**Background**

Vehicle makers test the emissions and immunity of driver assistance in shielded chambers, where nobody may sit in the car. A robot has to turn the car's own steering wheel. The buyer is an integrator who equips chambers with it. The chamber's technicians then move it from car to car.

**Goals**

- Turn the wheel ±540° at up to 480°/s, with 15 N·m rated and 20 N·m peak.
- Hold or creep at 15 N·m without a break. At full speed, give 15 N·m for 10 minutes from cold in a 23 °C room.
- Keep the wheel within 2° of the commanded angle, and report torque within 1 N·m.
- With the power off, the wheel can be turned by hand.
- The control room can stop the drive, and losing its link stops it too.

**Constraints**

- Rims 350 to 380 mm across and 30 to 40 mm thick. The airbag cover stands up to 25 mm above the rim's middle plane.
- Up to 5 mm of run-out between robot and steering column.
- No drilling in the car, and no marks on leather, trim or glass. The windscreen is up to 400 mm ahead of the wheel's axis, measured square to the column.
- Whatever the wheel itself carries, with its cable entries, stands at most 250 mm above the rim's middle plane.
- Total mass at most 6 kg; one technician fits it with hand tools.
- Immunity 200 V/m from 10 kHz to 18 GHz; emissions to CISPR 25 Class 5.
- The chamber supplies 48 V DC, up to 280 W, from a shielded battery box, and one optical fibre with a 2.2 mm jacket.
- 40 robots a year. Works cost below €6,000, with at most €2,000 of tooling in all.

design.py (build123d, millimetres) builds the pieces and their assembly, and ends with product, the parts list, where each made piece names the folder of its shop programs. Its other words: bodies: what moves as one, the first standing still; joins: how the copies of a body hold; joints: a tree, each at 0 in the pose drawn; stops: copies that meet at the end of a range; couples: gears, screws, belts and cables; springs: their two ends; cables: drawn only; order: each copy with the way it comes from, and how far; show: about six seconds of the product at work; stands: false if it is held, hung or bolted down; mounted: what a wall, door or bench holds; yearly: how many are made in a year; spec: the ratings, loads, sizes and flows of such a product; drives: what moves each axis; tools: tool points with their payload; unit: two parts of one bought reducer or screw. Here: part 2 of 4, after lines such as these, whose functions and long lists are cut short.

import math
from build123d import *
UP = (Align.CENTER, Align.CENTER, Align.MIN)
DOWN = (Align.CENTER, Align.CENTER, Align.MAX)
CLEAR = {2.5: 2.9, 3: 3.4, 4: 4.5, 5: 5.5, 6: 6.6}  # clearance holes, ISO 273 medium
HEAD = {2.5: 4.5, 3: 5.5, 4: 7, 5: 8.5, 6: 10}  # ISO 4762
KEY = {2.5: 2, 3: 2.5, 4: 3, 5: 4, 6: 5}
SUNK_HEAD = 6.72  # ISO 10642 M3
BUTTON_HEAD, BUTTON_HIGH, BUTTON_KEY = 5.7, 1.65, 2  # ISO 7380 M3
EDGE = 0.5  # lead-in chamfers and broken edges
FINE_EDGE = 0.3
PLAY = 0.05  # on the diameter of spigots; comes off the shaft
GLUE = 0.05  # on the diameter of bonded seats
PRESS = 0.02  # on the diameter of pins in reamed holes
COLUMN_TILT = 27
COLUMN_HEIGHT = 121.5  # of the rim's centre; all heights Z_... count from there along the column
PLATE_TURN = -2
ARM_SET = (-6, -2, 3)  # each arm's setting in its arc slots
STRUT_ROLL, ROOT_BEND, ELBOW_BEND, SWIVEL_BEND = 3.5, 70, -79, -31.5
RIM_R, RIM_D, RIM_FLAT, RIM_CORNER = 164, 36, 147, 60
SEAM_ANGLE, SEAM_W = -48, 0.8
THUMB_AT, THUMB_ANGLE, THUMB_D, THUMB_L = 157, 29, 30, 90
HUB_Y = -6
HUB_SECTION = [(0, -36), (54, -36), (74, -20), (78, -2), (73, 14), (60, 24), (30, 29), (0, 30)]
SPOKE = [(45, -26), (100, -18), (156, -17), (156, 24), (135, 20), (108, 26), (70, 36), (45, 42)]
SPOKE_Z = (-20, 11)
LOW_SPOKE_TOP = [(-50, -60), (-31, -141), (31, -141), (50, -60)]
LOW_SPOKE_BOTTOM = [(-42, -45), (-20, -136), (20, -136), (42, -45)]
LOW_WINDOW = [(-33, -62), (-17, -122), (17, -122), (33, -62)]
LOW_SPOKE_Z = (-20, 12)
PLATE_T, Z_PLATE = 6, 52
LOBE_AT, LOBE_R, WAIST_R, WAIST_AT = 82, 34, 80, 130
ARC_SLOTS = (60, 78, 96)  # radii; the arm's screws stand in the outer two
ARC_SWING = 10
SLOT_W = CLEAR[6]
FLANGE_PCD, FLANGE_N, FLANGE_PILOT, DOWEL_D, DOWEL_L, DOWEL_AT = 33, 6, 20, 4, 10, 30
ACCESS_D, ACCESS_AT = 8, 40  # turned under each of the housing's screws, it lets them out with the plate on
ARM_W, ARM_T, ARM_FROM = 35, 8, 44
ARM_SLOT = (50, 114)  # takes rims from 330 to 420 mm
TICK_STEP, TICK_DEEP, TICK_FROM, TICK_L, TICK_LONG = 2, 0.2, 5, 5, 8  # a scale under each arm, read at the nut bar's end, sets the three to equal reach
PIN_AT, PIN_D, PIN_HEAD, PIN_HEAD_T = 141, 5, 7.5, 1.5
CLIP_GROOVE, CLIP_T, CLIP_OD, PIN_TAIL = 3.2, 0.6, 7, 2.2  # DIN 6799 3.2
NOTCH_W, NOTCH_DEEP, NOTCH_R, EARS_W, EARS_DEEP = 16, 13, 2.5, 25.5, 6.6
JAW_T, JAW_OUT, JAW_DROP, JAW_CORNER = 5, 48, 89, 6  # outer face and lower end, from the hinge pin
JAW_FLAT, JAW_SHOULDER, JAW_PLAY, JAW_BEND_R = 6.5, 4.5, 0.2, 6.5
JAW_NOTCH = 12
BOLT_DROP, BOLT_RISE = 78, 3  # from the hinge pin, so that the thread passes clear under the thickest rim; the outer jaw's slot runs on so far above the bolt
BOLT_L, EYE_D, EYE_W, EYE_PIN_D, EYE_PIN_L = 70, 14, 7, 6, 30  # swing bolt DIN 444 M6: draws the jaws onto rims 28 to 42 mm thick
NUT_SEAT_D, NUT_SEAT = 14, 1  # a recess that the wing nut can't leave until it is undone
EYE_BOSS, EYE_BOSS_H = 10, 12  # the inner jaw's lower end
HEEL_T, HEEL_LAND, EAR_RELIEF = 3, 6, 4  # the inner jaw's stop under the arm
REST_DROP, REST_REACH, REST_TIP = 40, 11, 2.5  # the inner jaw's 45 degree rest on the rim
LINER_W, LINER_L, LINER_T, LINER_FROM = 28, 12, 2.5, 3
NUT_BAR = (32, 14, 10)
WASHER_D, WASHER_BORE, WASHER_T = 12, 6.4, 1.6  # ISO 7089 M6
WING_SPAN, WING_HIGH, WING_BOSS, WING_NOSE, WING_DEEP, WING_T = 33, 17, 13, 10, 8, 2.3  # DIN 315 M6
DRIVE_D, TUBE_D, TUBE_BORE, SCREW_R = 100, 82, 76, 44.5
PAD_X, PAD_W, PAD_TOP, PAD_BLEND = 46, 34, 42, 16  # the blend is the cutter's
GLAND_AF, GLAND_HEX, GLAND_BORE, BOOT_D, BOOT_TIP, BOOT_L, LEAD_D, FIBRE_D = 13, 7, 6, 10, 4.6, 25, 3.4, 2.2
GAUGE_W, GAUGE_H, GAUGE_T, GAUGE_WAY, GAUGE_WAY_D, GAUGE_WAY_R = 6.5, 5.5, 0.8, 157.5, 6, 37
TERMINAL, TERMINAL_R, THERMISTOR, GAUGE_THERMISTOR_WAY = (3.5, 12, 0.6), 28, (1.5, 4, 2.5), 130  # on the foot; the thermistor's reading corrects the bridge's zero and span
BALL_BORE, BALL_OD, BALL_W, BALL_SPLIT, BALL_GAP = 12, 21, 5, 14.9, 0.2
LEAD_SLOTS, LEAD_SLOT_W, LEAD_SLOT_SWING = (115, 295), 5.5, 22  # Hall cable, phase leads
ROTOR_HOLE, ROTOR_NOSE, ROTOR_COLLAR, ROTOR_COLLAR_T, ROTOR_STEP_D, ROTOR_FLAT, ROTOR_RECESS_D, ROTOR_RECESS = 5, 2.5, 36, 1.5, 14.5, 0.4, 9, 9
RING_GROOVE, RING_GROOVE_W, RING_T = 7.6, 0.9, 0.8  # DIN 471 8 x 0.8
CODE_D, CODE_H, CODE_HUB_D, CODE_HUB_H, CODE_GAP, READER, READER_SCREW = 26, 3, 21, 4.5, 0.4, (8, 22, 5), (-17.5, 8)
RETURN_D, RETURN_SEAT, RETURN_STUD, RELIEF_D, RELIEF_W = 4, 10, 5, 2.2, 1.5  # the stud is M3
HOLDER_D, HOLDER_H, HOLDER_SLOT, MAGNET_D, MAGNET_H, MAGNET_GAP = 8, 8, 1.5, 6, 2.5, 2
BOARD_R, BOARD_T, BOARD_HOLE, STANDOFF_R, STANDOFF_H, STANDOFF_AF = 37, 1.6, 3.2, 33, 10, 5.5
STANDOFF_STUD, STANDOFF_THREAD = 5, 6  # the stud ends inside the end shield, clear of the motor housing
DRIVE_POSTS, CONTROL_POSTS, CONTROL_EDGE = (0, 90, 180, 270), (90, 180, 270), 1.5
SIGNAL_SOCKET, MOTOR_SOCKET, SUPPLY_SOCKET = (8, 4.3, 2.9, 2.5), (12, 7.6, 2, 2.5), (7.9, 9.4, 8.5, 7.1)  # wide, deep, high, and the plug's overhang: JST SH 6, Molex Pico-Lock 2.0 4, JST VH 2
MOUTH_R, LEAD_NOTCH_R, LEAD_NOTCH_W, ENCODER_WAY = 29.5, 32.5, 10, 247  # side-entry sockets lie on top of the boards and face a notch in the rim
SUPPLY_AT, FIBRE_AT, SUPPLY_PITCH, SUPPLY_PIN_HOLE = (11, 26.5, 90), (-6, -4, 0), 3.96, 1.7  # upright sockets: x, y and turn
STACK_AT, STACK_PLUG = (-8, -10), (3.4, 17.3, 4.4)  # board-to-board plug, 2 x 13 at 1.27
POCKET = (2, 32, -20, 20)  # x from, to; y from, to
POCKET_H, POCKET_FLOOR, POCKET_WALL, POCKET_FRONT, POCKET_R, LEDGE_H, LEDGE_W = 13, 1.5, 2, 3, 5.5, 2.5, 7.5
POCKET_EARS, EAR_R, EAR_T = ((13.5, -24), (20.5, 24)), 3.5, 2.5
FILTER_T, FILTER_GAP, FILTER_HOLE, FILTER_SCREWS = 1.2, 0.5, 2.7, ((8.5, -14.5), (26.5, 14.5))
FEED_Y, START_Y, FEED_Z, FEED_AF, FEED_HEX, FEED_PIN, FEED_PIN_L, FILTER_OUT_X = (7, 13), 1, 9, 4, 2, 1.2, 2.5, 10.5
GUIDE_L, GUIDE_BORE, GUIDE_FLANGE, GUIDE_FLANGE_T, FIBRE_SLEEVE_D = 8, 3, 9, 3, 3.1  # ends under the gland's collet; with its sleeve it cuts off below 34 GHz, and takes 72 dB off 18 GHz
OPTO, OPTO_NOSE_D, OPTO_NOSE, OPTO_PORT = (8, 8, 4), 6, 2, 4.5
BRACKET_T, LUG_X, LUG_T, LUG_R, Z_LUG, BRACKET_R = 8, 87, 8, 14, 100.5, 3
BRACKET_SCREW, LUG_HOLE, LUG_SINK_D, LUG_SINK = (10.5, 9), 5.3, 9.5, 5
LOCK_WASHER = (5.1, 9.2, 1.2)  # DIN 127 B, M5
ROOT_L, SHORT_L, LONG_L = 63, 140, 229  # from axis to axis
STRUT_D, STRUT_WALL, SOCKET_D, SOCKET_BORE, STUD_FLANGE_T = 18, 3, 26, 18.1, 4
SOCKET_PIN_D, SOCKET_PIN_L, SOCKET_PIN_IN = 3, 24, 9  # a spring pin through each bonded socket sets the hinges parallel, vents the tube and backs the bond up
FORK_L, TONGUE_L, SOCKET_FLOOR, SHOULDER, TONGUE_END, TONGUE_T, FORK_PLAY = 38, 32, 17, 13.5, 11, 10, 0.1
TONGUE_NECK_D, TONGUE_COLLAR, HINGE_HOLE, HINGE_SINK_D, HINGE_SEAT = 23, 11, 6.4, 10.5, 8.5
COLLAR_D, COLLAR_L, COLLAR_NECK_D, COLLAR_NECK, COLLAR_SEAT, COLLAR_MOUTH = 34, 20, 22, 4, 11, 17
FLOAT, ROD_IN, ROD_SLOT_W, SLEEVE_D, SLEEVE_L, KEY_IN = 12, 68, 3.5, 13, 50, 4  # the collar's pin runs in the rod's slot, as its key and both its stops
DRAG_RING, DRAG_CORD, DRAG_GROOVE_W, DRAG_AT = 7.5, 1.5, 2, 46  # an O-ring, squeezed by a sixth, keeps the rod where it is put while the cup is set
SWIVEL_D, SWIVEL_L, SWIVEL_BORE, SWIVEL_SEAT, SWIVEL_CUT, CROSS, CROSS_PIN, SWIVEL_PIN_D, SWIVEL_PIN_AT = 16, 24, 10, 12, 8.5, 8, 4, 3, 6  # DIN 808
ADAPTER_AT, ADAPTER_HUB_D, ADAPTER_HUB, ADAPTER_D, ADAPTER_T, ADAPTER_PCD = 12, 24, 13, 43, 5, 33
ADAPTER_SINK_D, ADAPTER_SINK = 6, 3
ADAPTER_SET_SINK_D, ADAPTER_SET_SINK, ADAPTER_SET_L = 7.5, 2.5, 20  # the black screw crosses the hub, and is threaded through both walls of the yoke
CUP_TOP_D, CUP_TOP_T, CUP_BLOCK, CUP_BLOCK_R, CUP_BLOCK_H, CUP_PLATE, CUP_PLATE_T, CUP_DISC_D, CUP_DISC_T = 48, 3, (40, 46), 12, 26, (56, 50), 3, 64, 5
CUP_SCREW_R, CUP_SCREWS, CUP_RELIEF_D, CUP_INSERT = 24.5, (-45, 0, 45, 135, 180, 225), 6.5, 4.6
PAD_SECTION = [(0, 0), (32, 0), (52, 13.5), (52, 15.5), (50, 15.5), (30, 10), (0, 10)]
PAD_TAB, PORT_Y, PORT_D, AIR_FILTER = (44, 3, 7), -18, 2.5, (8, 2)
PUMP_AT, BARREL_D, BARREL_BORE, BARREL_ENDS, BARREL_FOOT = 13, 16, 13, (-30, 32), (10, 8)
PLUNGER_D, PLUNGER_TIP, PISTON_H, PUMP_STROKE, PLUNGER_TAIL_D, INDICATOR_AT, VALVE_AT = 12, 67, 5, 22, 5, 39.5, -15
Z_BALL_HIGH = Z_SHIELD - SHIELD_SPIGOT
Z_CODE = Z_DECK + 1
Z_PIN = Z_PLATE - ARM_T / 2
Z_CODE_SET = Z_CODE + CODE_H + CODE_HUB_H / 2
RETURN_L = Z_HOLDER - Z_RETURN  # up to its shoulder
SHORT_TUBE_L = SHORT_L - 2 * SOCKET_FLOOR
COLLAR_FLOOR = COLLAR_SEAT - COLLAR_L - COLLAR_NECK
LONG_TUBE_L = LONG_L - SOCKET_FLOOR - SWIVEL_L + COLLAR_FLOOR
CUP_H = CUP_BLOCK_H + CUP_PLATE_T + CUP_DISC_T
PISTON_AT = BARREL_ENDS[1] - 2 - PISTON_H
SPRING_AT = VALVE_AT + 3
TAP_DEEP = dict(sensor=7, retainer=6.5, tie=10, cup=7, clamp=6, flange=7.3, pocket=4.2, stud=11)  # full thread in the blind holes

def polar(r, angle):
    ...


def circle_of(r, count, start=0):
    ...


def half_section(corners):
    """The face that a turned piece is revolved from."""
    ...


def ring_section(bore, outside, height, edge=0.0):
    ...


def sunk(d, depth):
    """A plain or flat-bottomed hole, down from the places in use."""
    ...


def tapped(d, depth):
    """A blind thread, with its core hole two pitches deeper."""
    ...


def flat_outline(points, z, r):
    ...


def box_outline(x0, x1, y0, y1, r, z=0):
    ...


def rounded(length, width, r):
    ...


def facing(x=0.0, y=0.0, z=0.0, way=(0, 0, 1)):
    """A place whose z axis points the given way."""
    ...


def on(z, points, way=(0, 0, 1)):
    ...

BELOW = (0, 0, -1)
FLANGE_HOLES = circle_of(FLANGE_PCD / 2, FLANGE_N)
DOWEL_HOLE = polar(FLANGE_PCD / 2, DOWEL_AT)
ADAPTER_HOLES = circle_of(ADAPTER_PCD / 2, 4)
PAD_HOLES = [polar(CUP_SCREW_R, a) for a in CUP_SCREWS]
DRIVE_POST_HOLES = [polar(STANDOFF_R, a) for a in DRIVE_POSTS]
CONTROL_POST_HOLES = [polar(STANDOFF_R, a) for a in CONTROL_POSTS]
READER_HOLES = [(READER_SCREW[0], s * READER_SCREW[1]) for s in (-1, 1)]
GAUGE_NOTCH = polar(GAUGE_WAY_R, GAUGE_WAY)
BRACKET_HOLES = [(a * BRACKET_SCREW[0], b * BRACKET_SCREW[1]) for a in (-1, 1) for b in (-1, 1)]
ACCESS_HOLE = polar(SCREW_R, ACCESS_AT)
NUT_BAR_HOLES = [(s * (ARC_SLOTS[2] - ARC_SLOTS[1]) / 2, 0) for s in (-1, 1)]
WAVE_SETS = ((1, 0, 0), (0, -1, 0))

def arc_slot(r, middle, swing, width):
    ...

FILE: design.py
def make_circlip():
    inner = RING_GROOVE / 2
    with BuildPart() as ring:
        with BuildSketch():
            with Locations((0, 0.3)):
                Circle(inner + 1.2)
            with Locations((-2.1, -5), (2.1, -5)):
                RectangleRounded(2.4, 3.6, 0.8)
            Circle(inner, mode=Mode.SUBTRACT)
            Rectangle(1.8, 3 * inner, align=(Align.CENTER, Align.MAX), mode=Mode.SUBTRACT)
            with Locations((-2.1, -5.4), (2.1, -5.4)):
                Circle(0.6, mode=Mode.SUBTRACT)  # for the pliers
        extrude(amount=RING_T)
    return ring.part


# ---------------------------------------------------------------- encoders

def make_encoder_ring():
    foot, top = Z_BALL_HIGH + BALL_W - Z_CODE, CODE_H + CODE_HUB_H
    with BuildPart() as ring:  # its sleeve stands on the upper bearing's inner ring
        revolve(half_section([(BALL_BORE / 2, foot, FINE_EDGE), (ROTOR_STEP_D / 2, foot), (ROTOR_STEP_D / 2, 0), (CODE_D / 2, 0, FINE_EDGE), (CODE_D / 2, CODE_H, FINE_EDGE), (CODE_HUB_D / 2, CODE_H),
                              (CODE_HUB_D / 2, top, FINE_EDGE), (BALL_BORE / 2, top)]), Axis.Z)
        with Locations([facing(x * CODE_HUB_D / 2, y * CODE_HUB_D / 2, Z_CODE_SET - Z_CODE, (x, y, 0)) for x, y, _ in WAVE_SETS]):
            sunk(3, CODE_HUB_D / 2 - 1)
    return ring.part


def make_encoder_reader():
    with BuildPart() as reader:
        with Locations((-CODE_D / 2 - CODE_GAP - READER[0] / 2, 0, 0)):
            Box(*READER, align=UP)
        fillet(reader.edges().filter_by(Axis.Z), 1)
        with Locations(on(READER[2], READER_HOLES)):
            sunk(CLEAR[2.5], READER[2])
    return reader.part


RETURN_SECTION = [(0, 0), (RETURN_D / 2, 0, FINE_EDGE), (RETURN_D / 2, RETURN_L), (RELIEF_D / 2, RETURN_L), (RELIEF_D / 2, RETURN_L + RELIEF_W), (1.5, RETURN_L + RELIEF_W),
                  (1.5, RETURN_L + RETURN_STUD, FINE_EDGE), (0, RETURN_L + RETURN_STUD)]


def make_return_shaft():
    with BuildPart() as shaft:  # brings the output's angle up through the hollow rotor
        revolve(half_section(RETURN_SECTION), Axis.Z)
    return shaft.part


HOLDER_SECTION = [(1.5, 0), (HOLDER_D / 2, 0), (HOLDER_D / 2, HOLDER_H, FINE_EDGE), ((MAGNET_D + GLUE) / 2, HOLDER_H), ((MAGNET_D + GLUE) / 2, HOLDER_H - MAGNET_H), (1.5, HOLDER_H - MAGNET_H)]


def make_magnet_holder():
    with BuildPart() as holder:
        revolve(half_section(HOLDER_SECTION), Axis.Z)
        with Locations((0, 0, HOLDER_H)):  # for a forked driver
            Box(HOLDER_D, HOLDER_SLOT, HOLDER_SLOT, align=DOWN, mode=Mode.SUBTRACT)
    return holder.part


def make_angle_magnet():
    with BuildPart() as magnet:
        revolve(half_section(ring_section(0, MAGNET_D, MAGNET_H, 0.2)), Axis.Z)
    return magnet.part


# ---------------------------------------------------------------- boards and filter

def rim_socket(angle, size):
    """x, y and the mouth's turn from +y, of a socket that faces the board's rim."""
    return (*polar(MOUTH_R - size[1] / 2, angle), angle - 90)


HALL_AT, ENCODER_AT, GAUGE_AT = (rim_socket(angle, SIGNAL_SOCKET) for angle in (LEAD_SLOTS[0], ENCODER_WAY, GAUGE_WAY))
MOTOR_AT = rim_socket(LEAD_SLOTS[1], MOTOR_SOCKET)


def lead_notch(angle):
    return Rot(0, 0, angle) * box_outline(LEAD_NOTCH_R, 2 * BOARD_R, -LEAD_NOTCH_W / 2, LEAD_NOTCH_W / 2, 1.5)


def make_drive_board():
    with BuildPart() as board:
        with BuildSketch():
            Circle(BOARD_R)
            with Locations(GAUGE_NOTCH):
                Circle(GAUGE_WAY_D / 2, mode=Mode.SUBTRACT)
            add([lead_notch(angle) for angle in (*LEAD_SLOTS, ENCODER_WAY)], mode=Mode.SUBTRACT)
            with Locations(DRIVE_POST_HOLES):
                Circle(BOARD_HOLE / 2, mode=Mode.SUBTRACT)
            with Locations(SUPPLY_AT[:2]), GridLocations(0, SUPPLY_PITCH, 1, 2):
                Circle(SUPPLY_PIN_HOLE / 2, mode=Mode.SUBTRACT)
        extrude(amount=BOARD_T)
    return board.part


def make_control_board():
    with BuildPart() as board:
        with BuildSketch() as outline:
            Circle(BOARD_R)
            with Locations((CONTROL_EDGE + 3, 0)):
                Rectangle(BOARD_R, 2 * BOARD_R, align=(Align.MIN, Align.CENTER), mode=Mode.SUBTRACT)
            with Locations((CONTROL_EDGE, 0)):  # room for the filter pocket
                Rectangle(BOARD_R, 2 * (STANDOFF_R - 5), align=(Align.MIN, Align.CENTER), mode=Mode.SUBTRACT)
            fillet(outline.vertices().filter_by_position(Axis.X, 0, BOARD_R), 1)
            add(lead_notch(GAUGE_WAY), mode=Mode.SUBTRACT)
            with Locations(CONTROL_POST_HOLES):
                Circle(BOARD_HOLE / 2, mode=Mode.SUBTRACT)
        extrude(amount=BOARD_T)
    return board.part


POCKET_ROOM = (POCKET[0] + POCKET_FRONT, POCKET[1] - POCKET_WALL, POCKET[2] + POCKET_WALL, POCKET[3] - POCKET_WALL)
POCKET_ROOM_R = POCKET_R - POCKET_WALL
FEED_PLACES = [facing(POCKET[0], y, FEED_Z, (-1, 0, 0)) for y in (*FEED_Y, START_Y)]


def make_filter_board():
    with BuildPart() as board:
        with BuildSketch():
            add(box_outline(*(v + s * FILTER_GAP for v, s in zip(POCKET_ROOM, (1, -1, 1, -1))), POCKET_ROOM_R - FILTER_GAP))
            with Locations(*FILTER_SCREWS):
                Circle(FILTER_HOLE / 2, mode=Mode.SUBTRACT)
        extrude(amount=FILTER_T)
    return board.part


def pocket_rim():
    with BuildSketch() as rim:
        add(box_outline(*POCKET, POCKET_R))
        for x, y in POCKET_EARS:
            with Locations((x, y / 2)):
                SlotCenterToCenter(abs(y), 2 * EAR_R, rotation=90)
        fillet([v for v in rim.vertices() if any(abs(abs(v.X - x) - EAR_R) < 1e-3 and 2 < abs(y) - v.Y * math.copysign(1, y) < 10 for x, y in POCKET_EARS)], 2.1)
    return rim.sketch


def pocket_well(z=0):
    """All the room but a ledge at each screw, where the board has no copper."""
    x0, x1, y0, y1 = POCKET_ROOM
    return flat_outline([(x0 + LEDGE_W, y0), (x1, y0), (x1, y1 - LEDGE_W), (x1 - LEDGE_W, y1 - LEDGE_W), (x1 - LEDGE_W, y1), (x0, y1), (x0, y0 + LEDGE_W), (x0 + LEDGE_W, y0 + LEDGE_W)], z, POCKET_ROOM_R)


def make_filter_pocket():
    with BuildPart() as pocket:
        extrude(box_outline(*POCKET, POCKET_R), POCKET_H)
        extrude(Pos(0, 0, POCKET_H) * pocket_rim(), -EAR_T)
        extrude(box_outline(*POCKET_ROOM, POCKET_ROOM_R, POCKET_FLOOR + LEDGE_H), POCKET_H, mode=Mode.SUBTRACT)
        extrude(pocket_well(POCKET_FLOOR), LEDGE_H, dir=(0, 0, 1), mode=Mode.SUBTRACT)
        with Locations(on(POCKET_H, POCKET_EARS)):
            sunk(CLEAR[2.5], EAR_T)
        with Locations(on(POCKET_FLOOR + LEDGE_H, FILTER_SCREWS)):
            sunk(2.5, POCKET_FLOOR + LEDGE_H)
        with Locations(FEED_PLACES):
            sunk(3, POCKET_FRONT)
    return pocket.part


def make_feedthrough():
    with BuildPart() as capacitor:
        with BuildSketch():
            RegularPolygon(FEED_AF / 2, 6, major_radius=False)
        extrude(amount=FEED_HEX)
        Cylinder(1.5, POCKET_FRONT, align=DOWN)
        with Locations((0, 0, FEED_HEX + FEED_PIN_L)):
            Cylinder(FEED_PIN / 2, FEED_HEX + POCKET_FRONT + 2 * FEED_PIN_L - 1, align=DOWN)
    return capacitor.part


GUIDE_FOOT = OPTO_NOSE - GUIDE_FLANGE_T
GUIDE_SECTION = [((OPTO_NOSE_D + GLUE) / 2, -GUIDE_FLANGE_T, FINE_EDGE), (GUIDE_FLANGE / 2, -GUIDE_FLANGE_T), (GUIDE_FLANGE / 2, 0), ((GLAND_BORE - GLUE) / 2, 0),
                 ((GLAND_BORE - GLUE) / 2, GUIDE_FOOT + GUIDE_L, EDGE), (GUIDE_BORE / 2, GUIDE_FOOT + GUIDE_L), (GUIDE_BORE / 2, GUIDE_FOOT), ((OPTO_NOSE_D + GLUE) / 2, GUIDE_FOOT)]


def make_fibre_tube():
    with BuildPart() as tube:  # a waveguide below cutoff; its foot centres the transceiver, so the fibre finds the port from outside
        revolve(half_section(GUIDE_SECTION), Axis.Z)
    return tube.part


def make_fibre_sleeve():
    with BuildPart() as sleeve:  # keeps the fibre off the tube's edges
        revolve(half_section(ring_section(FIBRE_D + 0.1, FIBRE_SLEEVE_D, GUIDE_L)), Axis.Z)
    return sleeve.part


def make_fibre_transceiver():
    with BuildPart() as opto:
        Box(*OPTO, align=UP)
        Cylinder(OPTO_NOSE_D / 2, OPTO[2] + OPTO_NOSE, align=UP)
        with Locations((0, 0, OPTO[2] + OPTO_NOSE)):
            sunk(FIBRE_D + 0.1, OPTO_PORT)
            Cone(0, GUIDE_BORE / 2 + FINE_EDGE, GUIDE_BORE, align=DOWN, mode=Mode.SUBTRACT)  # lead-in
    return opto.part


def make_case_thermistor():
    thick, wide, high = THERMISTOR
    with BuildPart() as bead:  # its epoxy takes the curve of the housing's bore
        revolve(half_section([(r, z - high / 2) for r, z in ring_section(TUBE_BORE - 2 * thick, TUBE_BORE - GLUE, high)]), Axis.Z)
        Box(TUBE_BORE, wide, high, align=(Align.MIN, Align.CENTER, Align.CENTER), mode=Mode.INTERSECT)
    return bead.part


def make_socket(size):
    """Its mouth is toward +y; the slot at one side keys the plug."""
    w, deep, high, _ = size
    with BuildPart() as socket:
        Box(w, deep, high, align=UP)
        with Locations((0, deep / 4, 0.4)):
            Box(w - 1.6, deep / 2, high - 0.8, align=UP, mode=Mode.SUBTRACT)
            with Locations((w / 4, 0, 0)):
                Box(1, deep / 2, high, align=UP, mode=Mode.SUBTRACT)
    return socket.part


def make_plug(size):
    w, deep, high, out = size
    with BuildPart() as plug:
        with Locations((0, deep / 4, 0.4)):
            Box(w - 1.6 + 2 * PRESS, deep / 2, high - 0.8, align=UP)
            with Locations((w / 4, 0, 0)):
                Box(1, deep / 2, high - 0.4, align=UP)
        with Locations((0, (deep + out) / 2, 0.1)):
            Box(w - 1, out, high - 0.1, align=UP)
    return plug.part


def make_stack_socket():
    with BuildPart() as socket:
        Box(*STACK_PLUG, align=DOWN)
        with Locations((0, 0, -STACK_PLUG[2])):
            Box(STACK_PLUG[0] / 2, STACK_PLUG[1] - 1.4, 3, align=UP, mode=Mode.SUBTRACT)
    return socket.part


def make_stack_header():
    with BuildPart() as header:  # the two rows of pins are one blade
        Box(*STACK_PLUG[:2], STANDOFF_H - STACK_PLUG[2], align=UP)
        Box(STACK_PLUG[0] / 2, STACK_PLUG[1] - 1.4, STANDOFF_H - STACK_PLUG[2] + 2.5, align=UP)
    return header.part


def make_standoff():
    with BuildPart() as standoff:
        with BuildSketch():
            RegularPolygon(STANDOFF_AF / 2, 6, major_radius=False)
        extrude(amount=STANDOFF_H)
        Cylinder(1.5, STANDOFF_STUD, align=DOWN)
        with Locations((0, 0, STANDOFF_H)):
            sunk(3, STANDOFF_THREAD)
    return standoff.part


# ---------------------------------------------------------------- rim clamp

LOBES = (0, 120, 240)


def plate_outline():
    """Three round lobes, joined by hollow arcs that touch them."""
    centres = [Vector(polar(LOBE_AT, a)) for a in LOBES]
    touch = lambda k, a: centres[k % 3] + (Vector(polar(WAIST_AT, a)) - centres[k % 3]).normalized() * LOBE_R
    edges = []
    for k, a in enumerate(LOBES):
        edges.append(Edge.make_three_point_arc(touch(k, a - 60), polar(LOBE_AT + LOBE_R, a), touch(k, a + 60)))
        edges.append(Edge.make_three_point_arc(touch(k, a + 60), polar(WAIST_AT - WAIST_R, a + 60), touch(k + 1, a + 60)))
    return Face(Wire(edges))


def make_central_plate():
    with BuildPart() as plate:
        extrude(plate_outline(), PLATE_T, dir=(0, 0, 1))
        with BuildSketch():
            for angle in LOBES:
                for r in ARC_SLOTS:
                    add(arc_slot(r, angle, ARC_SWING, SLOT_W))
        extrude(amount=PLATE_T, mode=Mode.SUBTRACT)
        with Locations((0, 0, PLATE_T)):
            sunk(FLANGE_PILOT, PLATE_T)
            Cone(0, FLANGE_PILOT / 2 + EDGE, FLANGE_PILOT / 2 + EDGE, align=DOWN, mode=Mode.SUBTRACT)
        with Locations(on(PLATE_T, FLANGE_HOLES)):
            sunk(CLEAR[5], PLATE_T)
        with Locations(on(PLATE_T, [DOWEL_HOLE])):
            sunk(DOWEL_D + GLUE, PLATE_T)
        with Locations(on(PLATE_T, [ACCESS_HOLE])):
            sunk(ACCESS_D, PLATE_T)
    return plate.part


# Arm and jaws have their origin on the hinge pin: x outward, y along the pin, z along the column.
# The inner jaw's knuckle lies between the outer jaw's ears, and these between the arm's. The inner jaw's heel stops it plumb under the arm:
# the three rests then carry the robot on the rim, and the arms' settings centre it, before a bolt is touched.
KNUCKLE_R = ARM_T / 2
PIN_HOLE, PIN_PILOT = PIN_D + 0.05, PIN_D - 0.2


def notch_outline():
    with BuildSketch() as notch:
        RectangleRounded(2 * NOTCH_DEEP, NOTCH_W, NOTCH_R)
        RectangleRounded(2 * EARS_DEEP, EARS_W, NOTCH_R)
    return notch.sketch


def arm_slot():
    with BuildSketch() as slot:
        with Locations((sum(ARM_SLOT) / 2 - PIN_AT, 0)):
            SlotCenterToCenter(ARM_SLOT[1] - ARM_SLOT[0], SLOT_W)
    return slot.sketch


TICK_ZERO = sum(ARC_SLOTS[1:]) / 2 + NUT_BAR[0] / 2 - PIN_AT
TICKS = [(TICK_ZERO + k * TICK_STEP, TICK_L if k % 5 else TICK_LONG) for k in range((ARM_SLOT[0] - ARC_SLOTS[1]) // TICK_STEP, (ARM_SLOT[1] - ARC_SLOTS[2]) // TICK_STEP + 1)]  # x and length


def tick(x, length):
    """What a 90 degree engraving point takes out of the arm's underside."""
    with BuildPart() as groove:
        with BuildSketch(Plane.XZ.offset(-TICK_FROM)):
            with Locations((x, -ARM_T / 2)):
                Polygon((-TICK_DEEP, 0), (TICK_DEEP, 0), (0, TICK_DEEP), align=None)
        extrude(amount=-length)
        with Locations([(x, y, -ARM_T / 2) for y in (TICK_FROM, TICK_FROM + length)]):
            Cone(TICK_DEEP, 0, TICK_DEEP, align=UP)
    return groove.part


def make_arm():
    with BuildPart() as arm:
        with BuildSketch(Plane.XZ):
            with Locations((ARM_FROM - PIN_AT, 0)):
                Rectangle(PIN_AT - ARM_FROM, ARM_T, align=(Align.MIN, Align.CENTER))
            Circle(KNUCKLE_R)
            Circle(PIN_HOLE / 2, mode=Mode.SUBTRACT)
        extrude(amount=ARM_W / 2, both=True)
        with BuildSketch():
            add([notch_outline(), arm_slot()])
        extrude(amount=ARM_T, both=True, mode=Mode.SUBTRACT)
        add([tick(*mark) for mark in TICKS], mode=Mode.SUBTRACT)
    return arm.part


def outer_jaw_outline():
    """Seen along the pin: flat from the knuckle, down at 45 degrees over the rim, then plumb."""
    inset = JAW_T * math.sqrt(2)
    knee = JAW_FLAT + KNUCKLE_R - JAW_OUT
    with BuildSketch() as outline:
        Polygon((0, KNUCKLE_R), (0, -KNUCKLE_R), (JAW_FLAT + 2 * KNUCKLE_R - inset, -KNUCKLE_R), (JAW_OUT - JAW_T, knee + JAW_T - inset), (JAW_OUT - JAW_T, -JAW_DROP), (JAW_OUT, -JAW_DROP),
                (JAW_OUT, knee), (JAW_FLAT, KNUCKLE_R), align=None)
        near = lambda *places: [outline.vertices().sort_by_distance((*place, 0))[0] for place in places]
        fillet(near((JAW_OUT - JAW_T, knee + JAW_T - inset), (JAW_FLAT + 2 * KNUCKLE_R - inset, -KNUCKLE_R)), JAW_BEND_R)
        fillet(near((JAW_OUT, knee), (JAW_FLAT, KNUCKLE_R)), KNUCKLE_R)
        Circle(KNUCKLE_R)
    return outline.sketch


def jaw_notch():
    return box_outline(-ARM_T, JAW_NOTCH, -NOTCH_W / 2, NOTCH_W / 2, NOTCH_R, KNUCKLE_R)


def make_outer_jaw():
    with BuildPart() as jaw:
        extrude(Plane.XZ * outer_jaw_outline(), ARM_W / 2, both=True)
        fillet(jaw.edges().filter_by(Axis.X).group_by(Axis.Z)[0], JAW_CORNER)
        for s in (-1, 1):  # steps for the arm's ears
            with Locations((JAW_SHOULDER - ARM_T, s * (EARS_W - JAW_PLAY + ARM_W) / 2, 0)):
                Box(2 * ARM_T, ARM_W, 2 * ARM_T, mode=Mode.SUBTRACT)
        with Locations(facing(0, NOTCH_W, 0, (0, 1, 0))):
            sunk(PIN_HOLE, 2 * NOTCH_W)
        extrude(jaw_notch(), -3 * ARM_T, mode=Mode.SUBTRACT)
        with BuildSketch(Plane.YZ.offset(JAW_OUT)):  # open below, so that the loosened bolt swings out
            with Locations((0, -JAW_DROP)):
                SlotCenterToCenter(2 * (JAW_DROP - BOLT_DROP + BOLT_RISE), SLOT_W, rotation=90)
        extrude(amount=-JAW_T, mode=Mode.SUBTRACT)
        with Locations(facing(JAW_OUT, 0, -BOLT_DROP, (1, 0, 0))):
            sunk(NUT_SEAT_D, NUT_SEAT)
    return jaw.part


FACE_X = JAW_T / 2
EYE_X, INNER_DROP = FACE_X - EYE_BOSS / 2, BOLT_DROP + EYE_BOSS / 2
TONGUE_W, EYE_SLOT_W = NOTCH_W - JAW_PLAY, EYE_W + JAW_PLAY
INNER_SHOULDER = [(-NOTCH_DEEP, -KNUCKLE_R), (HEEL_LAND - NOTCH_DEEP, -KNUCKLE_R), (KNUCKLE_R, -KNUCKLE_R - EAR_RELIEF)]  # beside the knuckle: the heel's land, then clear of the ears


def inner_jaw_outline():
    """Seen along the pin: knuckle, heel, a plumb web with the boss for the bolt's eye, and the rest that lies on the rim."""
    blend = Vector(-math.sqrt((KNUCKLE_R + JAW_BEND_R) ** 2 - (JAW_BEND_R - KNUCKLE_R) ** 2), JAW_BEND_R - KNUCKLE_R)
    touch, heel, boss, tip = blend.normalized() * KNUCKLE_R, -KNUCKLE_R - HEEL_T, EYE_BOSS_H - INNER_DROP, (FACE_X + REST_REACH, REST_REACH - REST_DROP + REST_TIP)
    hollows = [(-FACE_X, heel - NOTCH_DEEP + FACE_X), (-FACE_X, boss + EYE_BOSS - JAW_T), (FACE_X, -REST_DROP), (KNUCKLE_R, sum(tip) - KNUCKLE_R)]
    with BuildSketch() as outline:
        with BuildLine():
            ThreePointArc((KNUCKLE_R, 0), (0, KNUCKLE_R), touch)
            RadiusArc(touch, (blend.X, -KNUCKLE_R), JAW_BEND_R)
            Polyline((blend.X, -KNUCKLE_R), (-NOTCH_DEEP, -KNUCKLE_R), (-NOTCH_DEEP, heel), *hollows[:2], (FACE_X - EYE_BOSS, boss), (FACE_X - EYE_BOSS, -INNER_DROP), (FACE_X, -INNER_DROP),
                     hollows[2], (tip[0], tip[1] - REST_TIP), tip, hollows[3], (KNUCKLE_R, 0))
        make_face()
        fillet([outline.vertices().sort_by_distance((*place, 0))[0] for place in hollows], JAW_BEND_R)
    return outline.sketch


def eye_slot():
    with BuildSketch(Plane.YZ) as slot:
        with Locations((0, -INNER_DROP)):
            SlotCenterToCenter(2 * (INNER_DROP - BOLT_DROP) + EYE_D, EYE_SLOT_W, rotation=90)
    return slot.sketch


def make_inner_jaw():
    with BuildPart() as jaw:
        extrude(Plane.XZ * inner_jaw_outline(), ARM_W / 2, both=True)
        for s in (-1, 1):
            with BuildSketch(Plane.XZ.offset(s * TONGUE_W / 2)):
                Polygon(*INNER_SHOULDER, (KNUCKLE_R, ARM_T), (-NOTCH_DEEP, ARM_T), align=None)
            extrude(amount=s * ARM_W, mode=Mode.SUBTRACT)
        with Locations(facing(0, ARM_W / 2, 0, (0, 1, 0))):
            sunk(PIN_HOLE, ARM_W)
        with Locations(facing(EYE_X, ARM_W / 2, -BOLT_DROP, (0, 1, 0))):
            sunk(EYE_PIN_D - PRESS, ARM_W)
        extrude(eye_slot(), EYE_BOSS, both=True, mode=Mode.SUBTRACT)
    return jaw.part


def make_liner():
    with BuildPart() as liner:
        extrude(rounded(LINER_L, LINER_W, 2), LINER_T)
    return liner.part


PIN_GRIP = ARM_W + 0.2
JAW_PIN_SECTION = [(0, PIN_HEAD_T), (0, -PIN_GRIP - PIN_TAIL), (PIN_D / 2, -PIN_GRIP - PIN_TAIL, FINE_EDGE), (PIN_D / 2, -PIN_GRIP - CLIP_T - 0.05), (CLIP_GROOVE / 2, -PIN_GRIP - CLIP_T - 0.05),
                   (CLIP_GROOVE / 2, -PIN_GRIP), (PIN_D / 2, -PIN_GRIP), (PIN_D / 2, 0), (PIN_HEAD / 2, 0), (PIN_HEAD / 2, PIN_HEAD_T, EDGE)]


def make_jaw_pin():
    with BuildPart() as pin:
        revolve(half_section(JAW_PIN_SECTION), Axis.Z)
    return pin.part


def make_e_clip():
    with BuildPart() as clip:
        revolve(half_section(ring_section(CLIP_GROOVE, CLIP_OD, CLIP_T)), Axis.Z)
        Box(CLIP_OD, 0.85 * CLIP_GROOVE, CLIP_T, align=(Align.MIN, Align.CENTER, Align.MIN), mode=Mode.SUBTRACT)
    return clip.part


def make_nut_bar():
    with BuildPart() as bar:
        extrude(rounded(*NUT_BAR[:2], NOTCH_R), -NUT_BAR[2])
        with Locations(on(0, NUT_BAR_HOLES)):
            sunk(6, NUT_BAR[2])
    return bar.part


def make_washer():
    with BuildPart() as washer:
        revolve(half_section(ring_section(WASHER_BORE, WASHER_D, WASHER_T)), Axis.Z)
    return washer.part


def make_jaw_bolt():
    with BuildPart() as bolt:  # its origin is in the eye
        revolve(half_section([(0, 0), (3, 0), (3, BOLT_L, EDGE), (0, BOLT_L)]), Axis.Z)
        with BuildSketch(Plane.XZ):
            Circle(EYE_D / 2)
        extrude(amount=EYE_W / 2, both=True)
        with Locations(facing(0, EYE_W / 2, 0, (0, 1, 0))):
            sunk(EYE_PIN_D + PLAY, EYE_W)
    return bolt.part


def make_wing_nut():
    with BuildPart() as nut:
        for side in (-1, 1):
            with BuildSketch(Plane.XZ):
                with Locations((side * (WING_SPAN / 2 - 0.3 * WING_HIGH), 0.7 * WING_HIGH)):
                    Circle(0.3 * WING_HIGH)
                with Locations((side * WING_NOSE * 0.38, 0.5 * WING_DEEP)):
                    Circle(0.36 * WING_DEEP)
                make_hull()
            extrude(amount=WING_T / 2, both=True)
        Cone(WING_BOSS / 2, WING_NOSE / 2, WING_DEEP, align=UP)
        Hole(3)
    return nut.part

def rim_line():
    """The middle line of a rim that is flat at the bottom."""
    x, y = math.sqrt((RIM_R - RIM_CORNER) ** 2 - (RIM_FLAT - RIM_CORNER) ** 2), RIM_CORNER - RIM_FLAT
    grow = RIM_R / (RIM_R - RIM_CORNER)
    with BuildLine() as line:
        ThreePointArc((x * grow, y * grow), (0, RIM_R), (-x * grow, y * grow))
        RadiusArc((-x * grow, y * grow), (-x, -RIM_FLAT), -RIM_CORNER)
        Line((-x, -RIM_FLAT), (x, -RIM_FLAT))
        RadiusArc((x, -RIM_FLAT), (x * grow, y * grow), -RIM_CORNER)
    return line.wire()


def make_steering_wheel():
    with BuildPart() as spokes:
        extrude(flat_outline(SPOKE, SPOKE_Z[0], 6), SPOKE_Z[1] - SPOKE_Z[0], dir=(0, 0, 1))
        chamfer(spokes.faces().sort_by(Axis.Z)[-1].edges(), 3)
        mirror(about=Plane.YZ)
    with BuildPart() as low_spoke:
        loft([flat_outline(points, z, 8) for points, z in zip((LOW_SPOKE_BOTTOM, LOW_SPOKE_TOP), LOW_SPOKE_Z)])
        extrude(flat_outline(LOW_WINDOW, 0, 12), RIM_D, both=True, mode=Mode.SUBTRACT)
    with BuildPart() as hub:
        with BuildSketch(Plane.XZ):
            with BuildLine():
                Spline(*HUB_SECTION[1:], tangents=((1, 0.3), (-1, 0)))
                Polyline(HUB_SECTION[-1], *HUB_SECTION[:2])
            make_face()
        revolve(axis=Axis.Z)
    with BuildPart() as thumb_rest:
        with BuildSketch():
            with BuildLine():
                arc = ThreePointArc((0, -THUMB_L / 2), (THUMB_D / 2, 0), (0, THUMB_L / 2))
                Line(arc @ 1, arc @ 0)
            make_face()
        revolve(axis=Axis.Y)
    with BuildPart() as wheel:
        with BuildSketch(Plane.YZ):
            with Locations((RIM_R, 0)):
                Circle(RIM_D / 2)
        sweep(path=rim_line())
        with Locations([Rot(0, 0, angle) * Pos(RIM_R, 0, 0) * Rot(90, 0, 0) for angle in (SEAM_ANGLE, 180 - SEAM_ANGLE)]):  # seams in the leather
            Torus(RIM_D / 2, SEAM_W / 2, mode=Mode.SUBTRACT)
        add([spokes.part, low_spoke.part, Pos(0, HUB_Y, 0) * hub.part])
        add([Rot(0, 0, angle) * Pos(THUMB_AT, 0, 0) * thumb_rest.part for angle in (THUMB_ANGLE, 180 - THUMB_ANGLE)])
    return wheel.part


# ---------------------------------------------------------------- struts

LUG_L = LUG_X - PAD_X


def lug_outline():
    """From the pad's face outward: straight edges that run into a round end."""
    corner = (BRACKET_T, PAD_W / 2)
    angle = math.degrees(math.atan2(corner[1], corner[0] - LUG_L) - math.acos(LUG_R / math.dist(corner, (LUG_L, 0))))
    x, y = polar(LUG_R, angle)
    with BuildSketch() as outline:
        with BuildLine():
            Polyline((LUG_L + x, y), corner, (0, corner[1]), (0, -corner[1]), (corner[0], -corner[1]), (LUG_L + x, -y))
            ThreePointArc((LUG_L + x, -y), (LUG_L + LUG_R, 0), (LUG_L + x, y))
        make_face()
    return outline.sketch


def make_strut_bracket():
    with BuildPart() as bracket:
        extrude(Plane.YZ * rounded(PAD_W, PAD_W, BRACKET_R), BRACKET_T)
        extrude(Plane.XZ * lug_outline(), LUG_T / 2, both=True)
        with Locations([facing(BRACKET_T, y, z, (1, 0, 0)) for y, z in BRACKET_HOLES]):
            sunk(CLEAR[5], BRACKET_T)
        with Locations(facing(LUG_L, -LUG_T / 2, 0, (0, -1, 0))):
            sunk(LUG_HOLE, LUG_T)
            sunk(LUG_SINK_D, LUG_SINK)
    return bracket.part


STUD_L = ROOT_L - SOCKET_FLOOR - LUG_T / 2
STUD_SECTION = [(0, 0), (SOCKET_D / 2, 0, EDGE), (SOCKET_D / 2, STUD_FLANGE_T, EDGE), (STRUT_D / 2, STUD_FLANGE_T), (STRUT_D / 2, STUD_L, EDGE), (0, STUD_L)]


def across(z, d):
    """Where a socket pin's hole enters a diameter."""
    return facing(d / 2, 0, z, (1, 0, 0))


STUD_PIN = across(STUD_L - SOCKET_PIN_IN, STRUT_D)
HINGE_PIN = across(SOCKET_FLOOR + SOCKET_PIN_IN, SOCKET_D)


def make_root_stud():
    with BuildPart() as stud:
        revolve(half_section(STUD_SECTION), Axis.Z)
        with Locations(facing(way=BELOW)):
            tapped(5, TAP_DEEP["stud"])
        with Locations(STUD_PIN):
            sunk(SOCKET_PIN_D, STRUT_D)
    return stud.part


# Both hinge halves have their origin on the bolt, which lies along x; the socket opens toward +z.
FORK_SECTION = [(0, -SOCKET_D / 2), (SOCKET_D / 2, -SOCKET_D / 2), (SOCKET_D / 2, FORK_L, 1), (SOCKET_BORE / 2, FORK_L, EDGE), (SOCKET_BORE / 2, SOCKET_FLOOR), (0, SOCKET_FLOOR)]
TONGUE_SECTION = [(0, -TONGUE_END), (TONGUE_NECK_D / 2, -TONGUE_END), (TONGUE_NECK_D / 2, TONGUE_L - TONGUE_COLLAR), (SOCKET_D / 2, TONGUE_L - TONGUE_COLLAR, 1), (SOCKET_D / 2, TONGUE_L, 1),
                  (SOCKET_BORE / 2, TONGUE_L, EDGE), (SOCKET_BORE / 2, SOCKET_FLOOR), (0, SOCKET_FLOOR)]


def round_end(r):
    """Seen along the bolt: a round end, widening to the socket at the shoulder."""
    with BuildSketch() as outline:
        Circle(r)
        Polygon((r, 0), (SOCKET_D / 2 + 0.5, SHOULDER), (SOCKET_D / 2 + 0.5, 2 * FORK_L), (-SOCKET_D / 2 - 0.5, 2 * FORK_L), (-SOCKET_D / 2 - 0.5, SHOULDER), (-r, 0), align=None)
    return outline.sketch


def make_hinge_fork():
    with BuildPart() as fork:
        revolve(half_section(FORK_SECTION), Axis.Z)
        split(bisect_by=Plane.XY, keep=Keep.TOP)
        Sphere(SOCKET_D / 2, arc_size2=0, align=DOWN)  # a ball end about the bolt
        with Locations((0, 0, SHOULDER)):
            Box(TONGUE_T + FORK_PLAY, 2 * SOCKET_D, FORK_L, align=DOWN, mode=Mode.SUBTRACT)
        with Locations(facing(SOCKET_D / 2, 0, 0, (1, 0, 0))):
            sunk(6, SOCKET_D)  # thread in the far ear
            sunk(HINGE_HOLE, SOCKET_D / 2)
            sunk(HINGE_SINK_D, SOCKET_D / 2 - HINGE_SEAT)
        with Locations(HINGE_PIN):
            sunk(SOCKET_PIN_D, SOCKET_D)
    return fork.part


def make_hinge_tongue():
    with BuildPart() as tongue:
        revolve(half_section(TONGUE_SECTION), Axis.Z)
        extrude(Plane.YZ * round_end(TONGUE_END), SOCKET_D, both=True, mode=Mode.INTERSECT)
        with Locations([(s * (TONGUE_T + SOCKET_D) / 2, 0, SHOULDER) for s in (-1, 1)]):
            Box(SOCKET_D, 2 * SOCKET_D, FORK_L, align=DOWN, mode=Mode.SUBTRACT)
        with Locations(facing(TONGUE_T / 2, 0, 0, (1, 0, 0))):
            sunk(HINGE_HOLE, TONGUE_T)
        with Locations(HINGE_PIN):
            sunk(SOCKET_PIN_D, SOCKET_D)
    return tongue.part


STRUT_BORE, ROD_D = STRUT_D - 2 * STRUT_WALL, SWIVEL_BORE
SHORT_TUBE_PINS = [across(z, STRUT_D) for z in (SOCKET_PIN_IN, SHORT_TUBE_L - SOCKET_PIN_IN)]


def make_short_tube():
    with BuildPart() as tube:
        revolve(half_section(ring_section(STRUT_BORE, STRUT_D, SHORT_TUBE_L)), Axis.Z)
        with Locations(SHORT_TUBE_PINS):
            sunk(SOCKET_PIN_D, STRUT_D)
    return tube.part


def from_above(z, d):
    """Where a pin's hole enters a diameter, square to the hinges' axis."""
    return facing(0, d / 2, z, (0, 1, 0))


SLEEVE_SEAT = LONG_TUBE_L - SLEEVE_L
LONG_TUBE_PINS = [across(SOCKET_PIN_IN, STRUT_D), from_above(LONG_TUBE_L - KEY_IN, STRUT_D)]
LONG_TUBE_SECTION = [(STRUT_BORE / 2, 0), (STRUT_D / 2, 0), (STRUT_D / 2, LONG_TUBE_L, FINE_EDGE), (SLEEVE_D / 2, LONG_TUBE_L, FINE_EDGE), (SLEEVE_D / 2, SLEEVE_SEAT), (STRUT_BORE / 2, SLEEVE_SEAT)]


def make_long_tube():
    with BuildPart() as tube:
        revolve(half_section(LONG_TUBE_SECTION), Axis.Z)
        with Locations(LONG_TUBE_PINS):
            sunk(SOCKET_PIN_D, STRUT_D)
    return tube.part


SLEEVE_SECTION = [(ROD_D / 2, 0), ((SLEEVE_D - PLAY) / 2, 0), ((SLEEVE_D - PLAY) / 2, SLEEVE_L), (ROD_D / 2, SLEEVE_L, EDGE)]
SLEEVE_PIN = from_above(SLEEVE_L - KEY_IN, SLEEVE_D)


def make_guide_sleeve():
    with BuildPart() as sleeve:
        revolve(half_section(SLEEVE_SECTION), Axis.Z)
        with Locations(SLEEVE_PIN):
            sunk(SOCKET_PIN_D, SLEEVE_D)
    return sleeve.part


# Collar and slide rod have their origin in the collar's face.
KEY_AT = COLLAR_FLOOR - KEY_IN
COLLAR_TUBE_PIN = from_above(KEY_AT, COLLAR_D)
COLLAR_SECTION = [(COLLAR_MOUTH / 2, COLLAR_FLOOR), (SOCKET_BORE / 2, COLLAR_FLOOR), (SOCKET_BORE / 2, -COLLAR_L - COLLAR_NECK, EDGE), (COLLAR_NECK_D / 2, -COLLAR_L - COLLAR_NECK, EDGE),
                  (COLLAR_NECK_D / 2, -COLLAR_L), (COLLAR_D / 2, -COLLAR_L, 1), (COLLAR_D / 2, 0, 1), (COLLAR_MOUTH / 2, 0, EDGE)]


def make_end_collar():
    with BuildPart() as collar:  # the yoke runs into its mouth
        revolve(half_section(COLLAR_SECTION), Axis.Z)
        with Locations(COLLAR_TUBE_PIN):
            sunk(SOCKET_PIN_D, COLLAR_D)
    return collar.part


ROD_R, ROD_OUT = (ROD_D - PLAY) / 2, SWIVEL_SEAT - 1
ROD_PIN = from_above(SWIVEL_PIN_AT, ROD_D)
DRAG_GROOVE = (-DRAG_AT - DRAG_GROOVE_W / 2, -DRAG_AT + DRAG_GROOVE_W / 2)


def rod_section(r):
    return [(0, -ROD_IN), (r, -ROD_IN, EDGE), (r, DRAG_GROOVE[0]), (DRAG_RING / 2, DRAG_GROOVE[0]), (DRAG_RING / 2, DRAG_GROOVE[1]), (r, DRAG_GROOVE[1]), (r, ROD_OUT, EDGE), (0, ROD_OUT)]


def rod_slot():
    with BuildSketch(Plane.XZ) as slot:
        with Locations((0, KEY_AT)):
            SlotOverall(2 * FLOAT + SOCKET_PIN_D, ROD_SLOT_W, rotation=90)
    return slot.sketch


def make_slide_rod():
    with BuildPart() as rod:
        revolve(half_section(rod_section(ROD_R)), Axis.Z)
        extrude(rod_slot(), ROD_D, both=True, mode=Mode.SUBTRACT)
        with Locations(ROD_PIN):
            sunk(SWIVEL_PIN_D + GLUE, ROD_D)
    return rod.part


def make_drag_ring():
    with BuildPart() as ring:
        Torus((DRAG_RING + DRAG_CORD) / 2, DRAG_CORD / 2)
    return ring.part


YOKE_HOLE_AT = SWIVEL_L - SWIVEL_PIN_AT


def make_swivel_yoke(hole):
    with BuildPart() as yoke:  # the hub points to +z, the ears stand at +x and -x
        with BuildSketch(Plane.YZ):
            Circle(CROSS / 2)
            Rectangle(CROSS, SWIVEL_CUT, align=(Align.CENTER, Align.MIN))
            with Locations((0, SWIVEL_CUT)):
                Rectangle(2 * SWIVEL_D, SWIVEL_L - SWIVEL_CUT, align=(Align.CENTER, Align.MIN))
        extrude(amount=SWIVEL_D, both=True)
        revolve(half_section([(0, -CROSS), (SWIVEL_D / 2, -CROSS), (SWIVEL_D / 2, SWIVEL_L, EDGE), (SWIVEL_BORE / 2, SWIVEL_L, EDGE), (SWIVEL_BORE / 2, SWIVEL_L - SWIVEL_SEAT), (0, SWIVEL_L - SWIVEL_SEAT)]),
                Axis.Z, mode=Mode.INTERSECT)
        with Locations((0, 0, SWIVEL_CUT)):
            Box(CROSS + 0.1, 2 * SWIVEL_D, SWIVEL_L, align=DOWN, mode=Mode.SUBTRACT)
        with Locations(facing(SWIVEL_D / 2, 0, 0, (1, 0, 0))):
            sunk(CROSS_PIN + 0.05, SWIVEL_D)
        with Locations(from_above(YOKE_HOLE_AT, SWIVEL_D)):
            sunk(hole, SWIVEL_D)
    return yoke.part


def make_swivel_cross():
    with BuildPart() as cross:
        Box(CROSS, CROSS, CROSS - 1)
        Cylinder(CROSS_PIN / 2, SWIVEL_D - 0.6, rotation=(0, 90, 0))
        Cylinder(CROSS_PIN / 2, SWIVEL_D - 0.6, rotation=(90, 0, 0))
    return cross.part


ADAPTER_H = ADAPTER_HUB + ADAPTER_T
ADAPTER_CROSS = facing(-ADAPTER_HUB_D / 2, 0, YOKE_HOLE_AT - ADAPTER_AT, (-1, 0, 0))
ADAPTER_SECTION = [(0, SWIVEL_L - ADAPTER_AT), ((SWIVEL_D + GLUE) / 2, SWIVEL_L - ADAPTER_AT), ((SWIVEL_D + GLUE) / 2, 0, EDGE), (ADAPTER_HUB_D / 2, 0, EDGE), (ADAPTER_HUB_D / 2, ADAPTER_HUB),
                   (ADAPTER_D / 2, ADAPTER_HUB, EDGE), (ADAPTER_D / 2, ADAPTER_H, EDGE), (0, ADAPTER_H)]


def make_cup_adapter():
    with BuildPart() as adapter:
        revolve(half_section(ADAPTER_SECTION), Axis.Z)
        with Locations(on(ADAPTER_HUB, ADAPTER_HOLES, BELOW)):
            sunk(CLEAR[3], ADAPTER_T)
            sunk(ADAPTER_SINK_D, ADAPTER_SINK)
        with Locations(ADAPTER_CROSS):
            sunk(CLEAR[4], ADAPTER_HUB_D)
            sunk(ADAPTER_SET_SINK_D, ADAPTER_SET_SINK)
    return adapter.part


# ---------------------------------------------------------------- pump cup: z toward the glass, the plunger toward +y

PUMP = Pos(0, 0, PUMP_AT) * Rot(-90, 0, 0)  # the pump's own z runs along the plunger


def make_pump_housing():
    with BuildPart() as housing:
        Cylinder(CUP_TOP_D / 2, CUP_TOP_T, align=UP)
        extrude(rounded(*CUP_BLOCK, CUP_BLOCK_R), CUP_BLOCK_H)
        with BuildSketch(Plane.XY.offset(CUP_BLOCK_H)):
            Rectangle(*CUP_PLATE)
            Circle(CUP_DISC_D / 2 - 0.5, mode=Mode.INTERSECT)
        extrude(amount=CUP_PLATE_T)
        with Locations((0, 0, CUP_H)):
            Cylinder(CUP_DISC_D / 2, CUP_DISC_T, align=DOWN)
        with Locations(PUMP):
            Cylinder(BARREL_D / 2, 2 * CUP_DISC_D, mode=Mode.SUBTRACT)
        with Locations((0, PORT_Y, CUP_H)):
            sunk(PORT_D, CUP_H - PUMP_AT)
        with Locations(on(0, ADAPTER_HOLES, BELOW)):
            sunk(3, CUP_INSERT)
        with Locations(on(CUP_BLOCK_H, PAD_HOLES, BELOW)):
            sunk(CLEAR[3], CUP_H)
        with Locations(on(CUP_BLOCK_H, PAD_HOLES)):  # flutes for the screws' heads
            sunk(CUP_RELIEF_D, CUP_BLOCK_H - CUP_TOP_T)
    return housing.part


def make_pump_barrel():
    low, high = BARREL_ENDS
    with BuildPart() as barrel:
        with Locations((0, 0, CUP_BLOCK[1] / 2)):  # a foot that bears on the housing
            Box(BARREL_FOOT[0], CUP_BLOCK_H - PUMP_AT, BARREL_FOOT[1], align=(Align.CENTER, Align.MAX, Align.MIN))
        revolve(half_section([(0, low), (BARREL_D / 2, low, 1), (BARREL_D / 2, high, EDGE), (0, high)]), Axis.Z)
        revolve(half_section([(0, PORT_Y - 2), (PORT_D / 2, PORT_Y - 2), (PORT_D / 2, VALVE_AT), (BARREL_BORE / 2, VALVE_AT), (BARREL_BORE / 2, high - 2), (PLUNGER_D / 2 + 0.1, high - 2),
                              (PLUNGER_D / 2 + 0.1, high), (0, high)]), Axis.Z, mode=Mode.SUBTRACT)
        with Locations(facing(0, -BARREL_D / 2, PORT_Y, (0, -1, 0))):
            sunk(PORT_D, BARREL_D / 2)
    return barrel.part


def make_check_valve():
    with BuildPart() as flap:  # a rubber flap that lifts off the port as the plunger comes out
        Cylinder(BARREL_BORE / 2, 0.8, align=UP)
        with BuildSketch():
            add(arc_slot(3.5, 0, 130, 1))
        extrude(amount=0.8, mode=Mode.SUBTRACT)
    return flap.part


def make_valve_retainer():
    with BuildPart() as retainer:
        revolve(half_section([(4.2, 0), (BARREL_BORE / 2, 0), (BARREL_BORE / 2, 2.2), (1.5, 2.2), (1.5, 1.2), (4.2, 1.2)]), Axis.Z)
    return retainer.part


def make_plunger():
    r, piston = PLUNGER_D / 2, BARREL_BORE / 2 - 0.1
    with BuildPart() as plunger:  # its tail meets the valve retainer at the end of the stroke
        revolve(half_section([(0, SPRING_AT + PUMP_STROKE), (PLUNGER_TAIL_D / 2, SPRING_AT + PUMP_STROKE), (PLUNGER_TAIL_D / 2, PISTON_AT), (piston, PISTON_AT), (piston, PISTON_AT + 1), (r - 1.5, PISTON_AT + 1),
                              (r - 1.5, PISTON_AT + 4), (piston, PISTON_AT + 4), (piston, PISTON_AT + PISTON_H), (r, PISTON_AT + PISTON_H), (r, INDICATOR_AT - 0.75), (r - 1, INDICATOR_AT - 0.75),
                              (r - 1, INDICATOR_AT + 0.75), (r, INDICATOR_AT + 0.75), (r, PLUNGER_TIP, 1), (0, PLUNGER_TIP)]), Axis.Z)
    return plunger.part


def make_cup_seal():
    r, out = PLUNGER_D / 2 - 1.5, BARREL_BORE / 2 + 0.25
    with BuildPart() as seal:  # its lip lets the air by on the way in
        revolve(half_section([(r, 0), (out - 0.7, 0), (out, 2.6), (out - 0.7, 2.8), (r + 1, 1), (r + 0.6, 3), (r, 3)]), Axis.Z)
    return seal.part


def make_indicator_ring():
    with BuildPart() as ring:  # shows as long as the vacuum is too weak to hold the plunger in
        revolve(half_section(ring_section(PLUNGER_D - 2, PLUNGER_D + 0.1, 1.5)), Axis.Z)
    return ring.part


def make_pump_spring():
    with BuildPart() as spring:
        revolve(half_section(ring_section(9.2, 11, PISTON_AT - SPRING_AT)), Axis.Z)
    return spring.part


def make_vacuum_pad():
    with BuildPart() as pad:
        revolve(half_section(PAD_SECTION), Axis.Z)
        with Locations([(s * PAD_TAB[0], 0, PAD_SECTION[-1][1]) for s in (-1, 1)]):  # release tabs
            Box(PAD_TAB[1], PAD_TAB[2], 5, align=DOWN)
        with Locations((0, PORT_Y, PAD_SECTION[-1][1])):
            sunk(PORT_D, PAD_SECTION[-1][1])
            sunk(*AIR_FILTER)
        with Locations(on(0, PAD_HOLES, BELOW)):  # threads in the pad's rigid insert
            sunk(3, 6)
    return pad.part


def make_air_filter():
    with BuildPart() as disc:
        Cylinder(AIR_FILTER[0] / 2, AIR_FILTER[1], align=DOWN)
    return disc.part


# ---------------------------------------------------------------- standard fasteners

def hexagon(af):
    return Face(Wire.make_polygon(circle_of(af / math.sqrt(3), 6)))


def make_cap_screw(d, length):
    with BuildPart() as screw:
        revolve(half_section([(0, -length), (d / 2, -length, 0.1 * d), (d / 2, 0), (HEAD[d] / 2, 0), (HEAD[d] / 2, d, 0.1 * d), (0, d)]), Axis.Z)
        extrude(Pos(0, 0, d) * hexagon(KEY[d]), -0.55 * d, mode=Mode.SUBTRACT)
    return screw.part


def make_sunk_screw(length):
    with BuildPart() as screw:
        revolve(half_section([(0, -length), (1.5, -length, 0.3), (1.5, 1.5 - SUNK_HEAD / 2), (SUNK_HEAD / 2, 0), (0, 0)]), Axis.Z)
        extrude(hexagon(2), -1.3, mode=Mode.SUBTRACT)
    return screw.part


def make_button_screw(length):
    with BuildPart() as screw:
        with BuildSketch(Plane.XZ):
            with BuildLine():
                rim = Polyline((0.6 * BUTTON_KEY, BUTTON_HIGH), (0, BUTTON_HIGH), (0, -length), (1.2, -length), (1.5, FINE_EDGE - length), (1.5, 0), (BUTTON_HEAD / 2, 0), (BUTTON_HEAD / 2, 0.25))
                RadiusArc(rim @ 1, rim @ 0, -3.3)
            make_face()
        revolve(axis=Axis.Z)
        extrude(Pos(0, 0, BUTTON_HIGH) * hexagon(BUTTON_KEY), -1.1, mode=Mode.SUBTRACT)
    return screw.part


def make_set_screw(d, length):
    with BuildPart() as screw:
        revolve(half_section([(0, -length), (d / 2, -length, 0.1 * d), (d / 2, 0), (0, 0)]), Axis.Z)
        extrude(hexagon(d / 2), -0.39 * length, mode=Mode.SUBTRACT)
    return screw.part


def make_lock_washer():
    with BuildPart() as washer:  # flat, as it sits under the head
        revolve(half_section(ring_section(*LOCK_WASHER)), Axis.Z, 352)
    return washer.part


def make_dowel(d, length):
    with BuildPart() as pin:
        revolve(half_section(ring_section(0, d, length, 0.1 * d)), Axis.Z)
    return pin.part


def make_spring_pin(d, length):
    with BuildPart() as pin:  # closed up, as it sits in its hole
        revolve(half_section([(0.3 * d, 0), (d / 2, 0, 0.1 * d), (d / 2, length, 0.1 * d), (0.3 * d, length)]), Axis.Z)
        Box(d, 0.12 * d, length, align=(Align.MIN, Align.CENTER, Align.MIN), mode=Mode.SUBTRACT)
    return pin.part


# ---------------------------------------------------------------- places

COLUMN = Pos(0, 0, COLUMN_HEIGHT) * Rot(COLUMN_TILT, 0, 0)
OUTPUT = COLUMN * Rot(0, 0, PLATE_TURN)
FLIP = Rot(0, 180, 0)
SIDES = ("right", "left")
ARMS = [OUTPUT * Rot(0, 0, lobe + setting) for lobe, setting in zip(LOBES, ARM_SET)]
PINS = [arm * Pos(PIN_AT, 0, Z_PIN) for arm in ARMS]
EYES = [pin * Pos(EYE_X, 0, -BOLT_DROP) * Rot(0, 90, 0) for pin in PINS]
NUTS = [eye * Pos(0, 0, JAW_OUT - NUT_SEAT - EYE_X) for eye in EYES]
LINER_DROP = REST_DROP + LINER_FROM + LINER_L / 2
LINERS = [Pos(FACE_X, 0, -LINER_DROP) * Rot(0, 90, 0), Pos(JAW_OUT - JAW_T, 0, -LINER_DROP) * Rot(0, -90, 0), Pos(FACE_X, 0, -REST_DROP) * Rot(0, 135, 0) * Pos(REST_DROP - LINER_DROP, 0, 0)]
BRACKETS = [COLUMN * Pos(s * PAD_X, 0, Z_LUG) * Rot(0, 90 - 90 * s, 0) for s in (1, -1)]
# Along each strut z runs toward the glass, and x is the hinges' axis.
ROOTS = [COLUMN * Pos(s * LUG_X, 0, Z_LUG) * Rot(0, -s * STRUT_ROLL, 0) * Rot(-90, 0, 0) for s in (1, -1)]
SHORTS = [root * Pos(0, 0, ROOT_L) * Rot(ROOT_BEND, 0, 0) for root in ROOTS]
LONGS = [short * Pos(0, 0, SHORT_L) * Rot(ELBOW_BEND, 0, 0) for short in SHORTS]
SWIVELS = [link * Pos(0, 0, LONG_L) * Rot(SWIVEL_BEND, 0, 0) * Rot(0, 0, 180) for link in LONGS]
FORKS = [place for root, link in zip(ROOTS, LONGS) for place in (root * Pos(0, 0, ROOT_L) * Rot(180, 0, 0), link)]
TONGUES = [place for short in SHORTS for place in (short, short * Pos(0, 0, SHORT_L) * Rot(180, 0, 0))]
COLLARS = [link * Pos(0, 0, LONG_L - SWIVEL_L) for link in LONGS]
ADAPTERS = [swivel * Pos(0, 0, ADAPTER_AT) for swivel in SWIVELS]
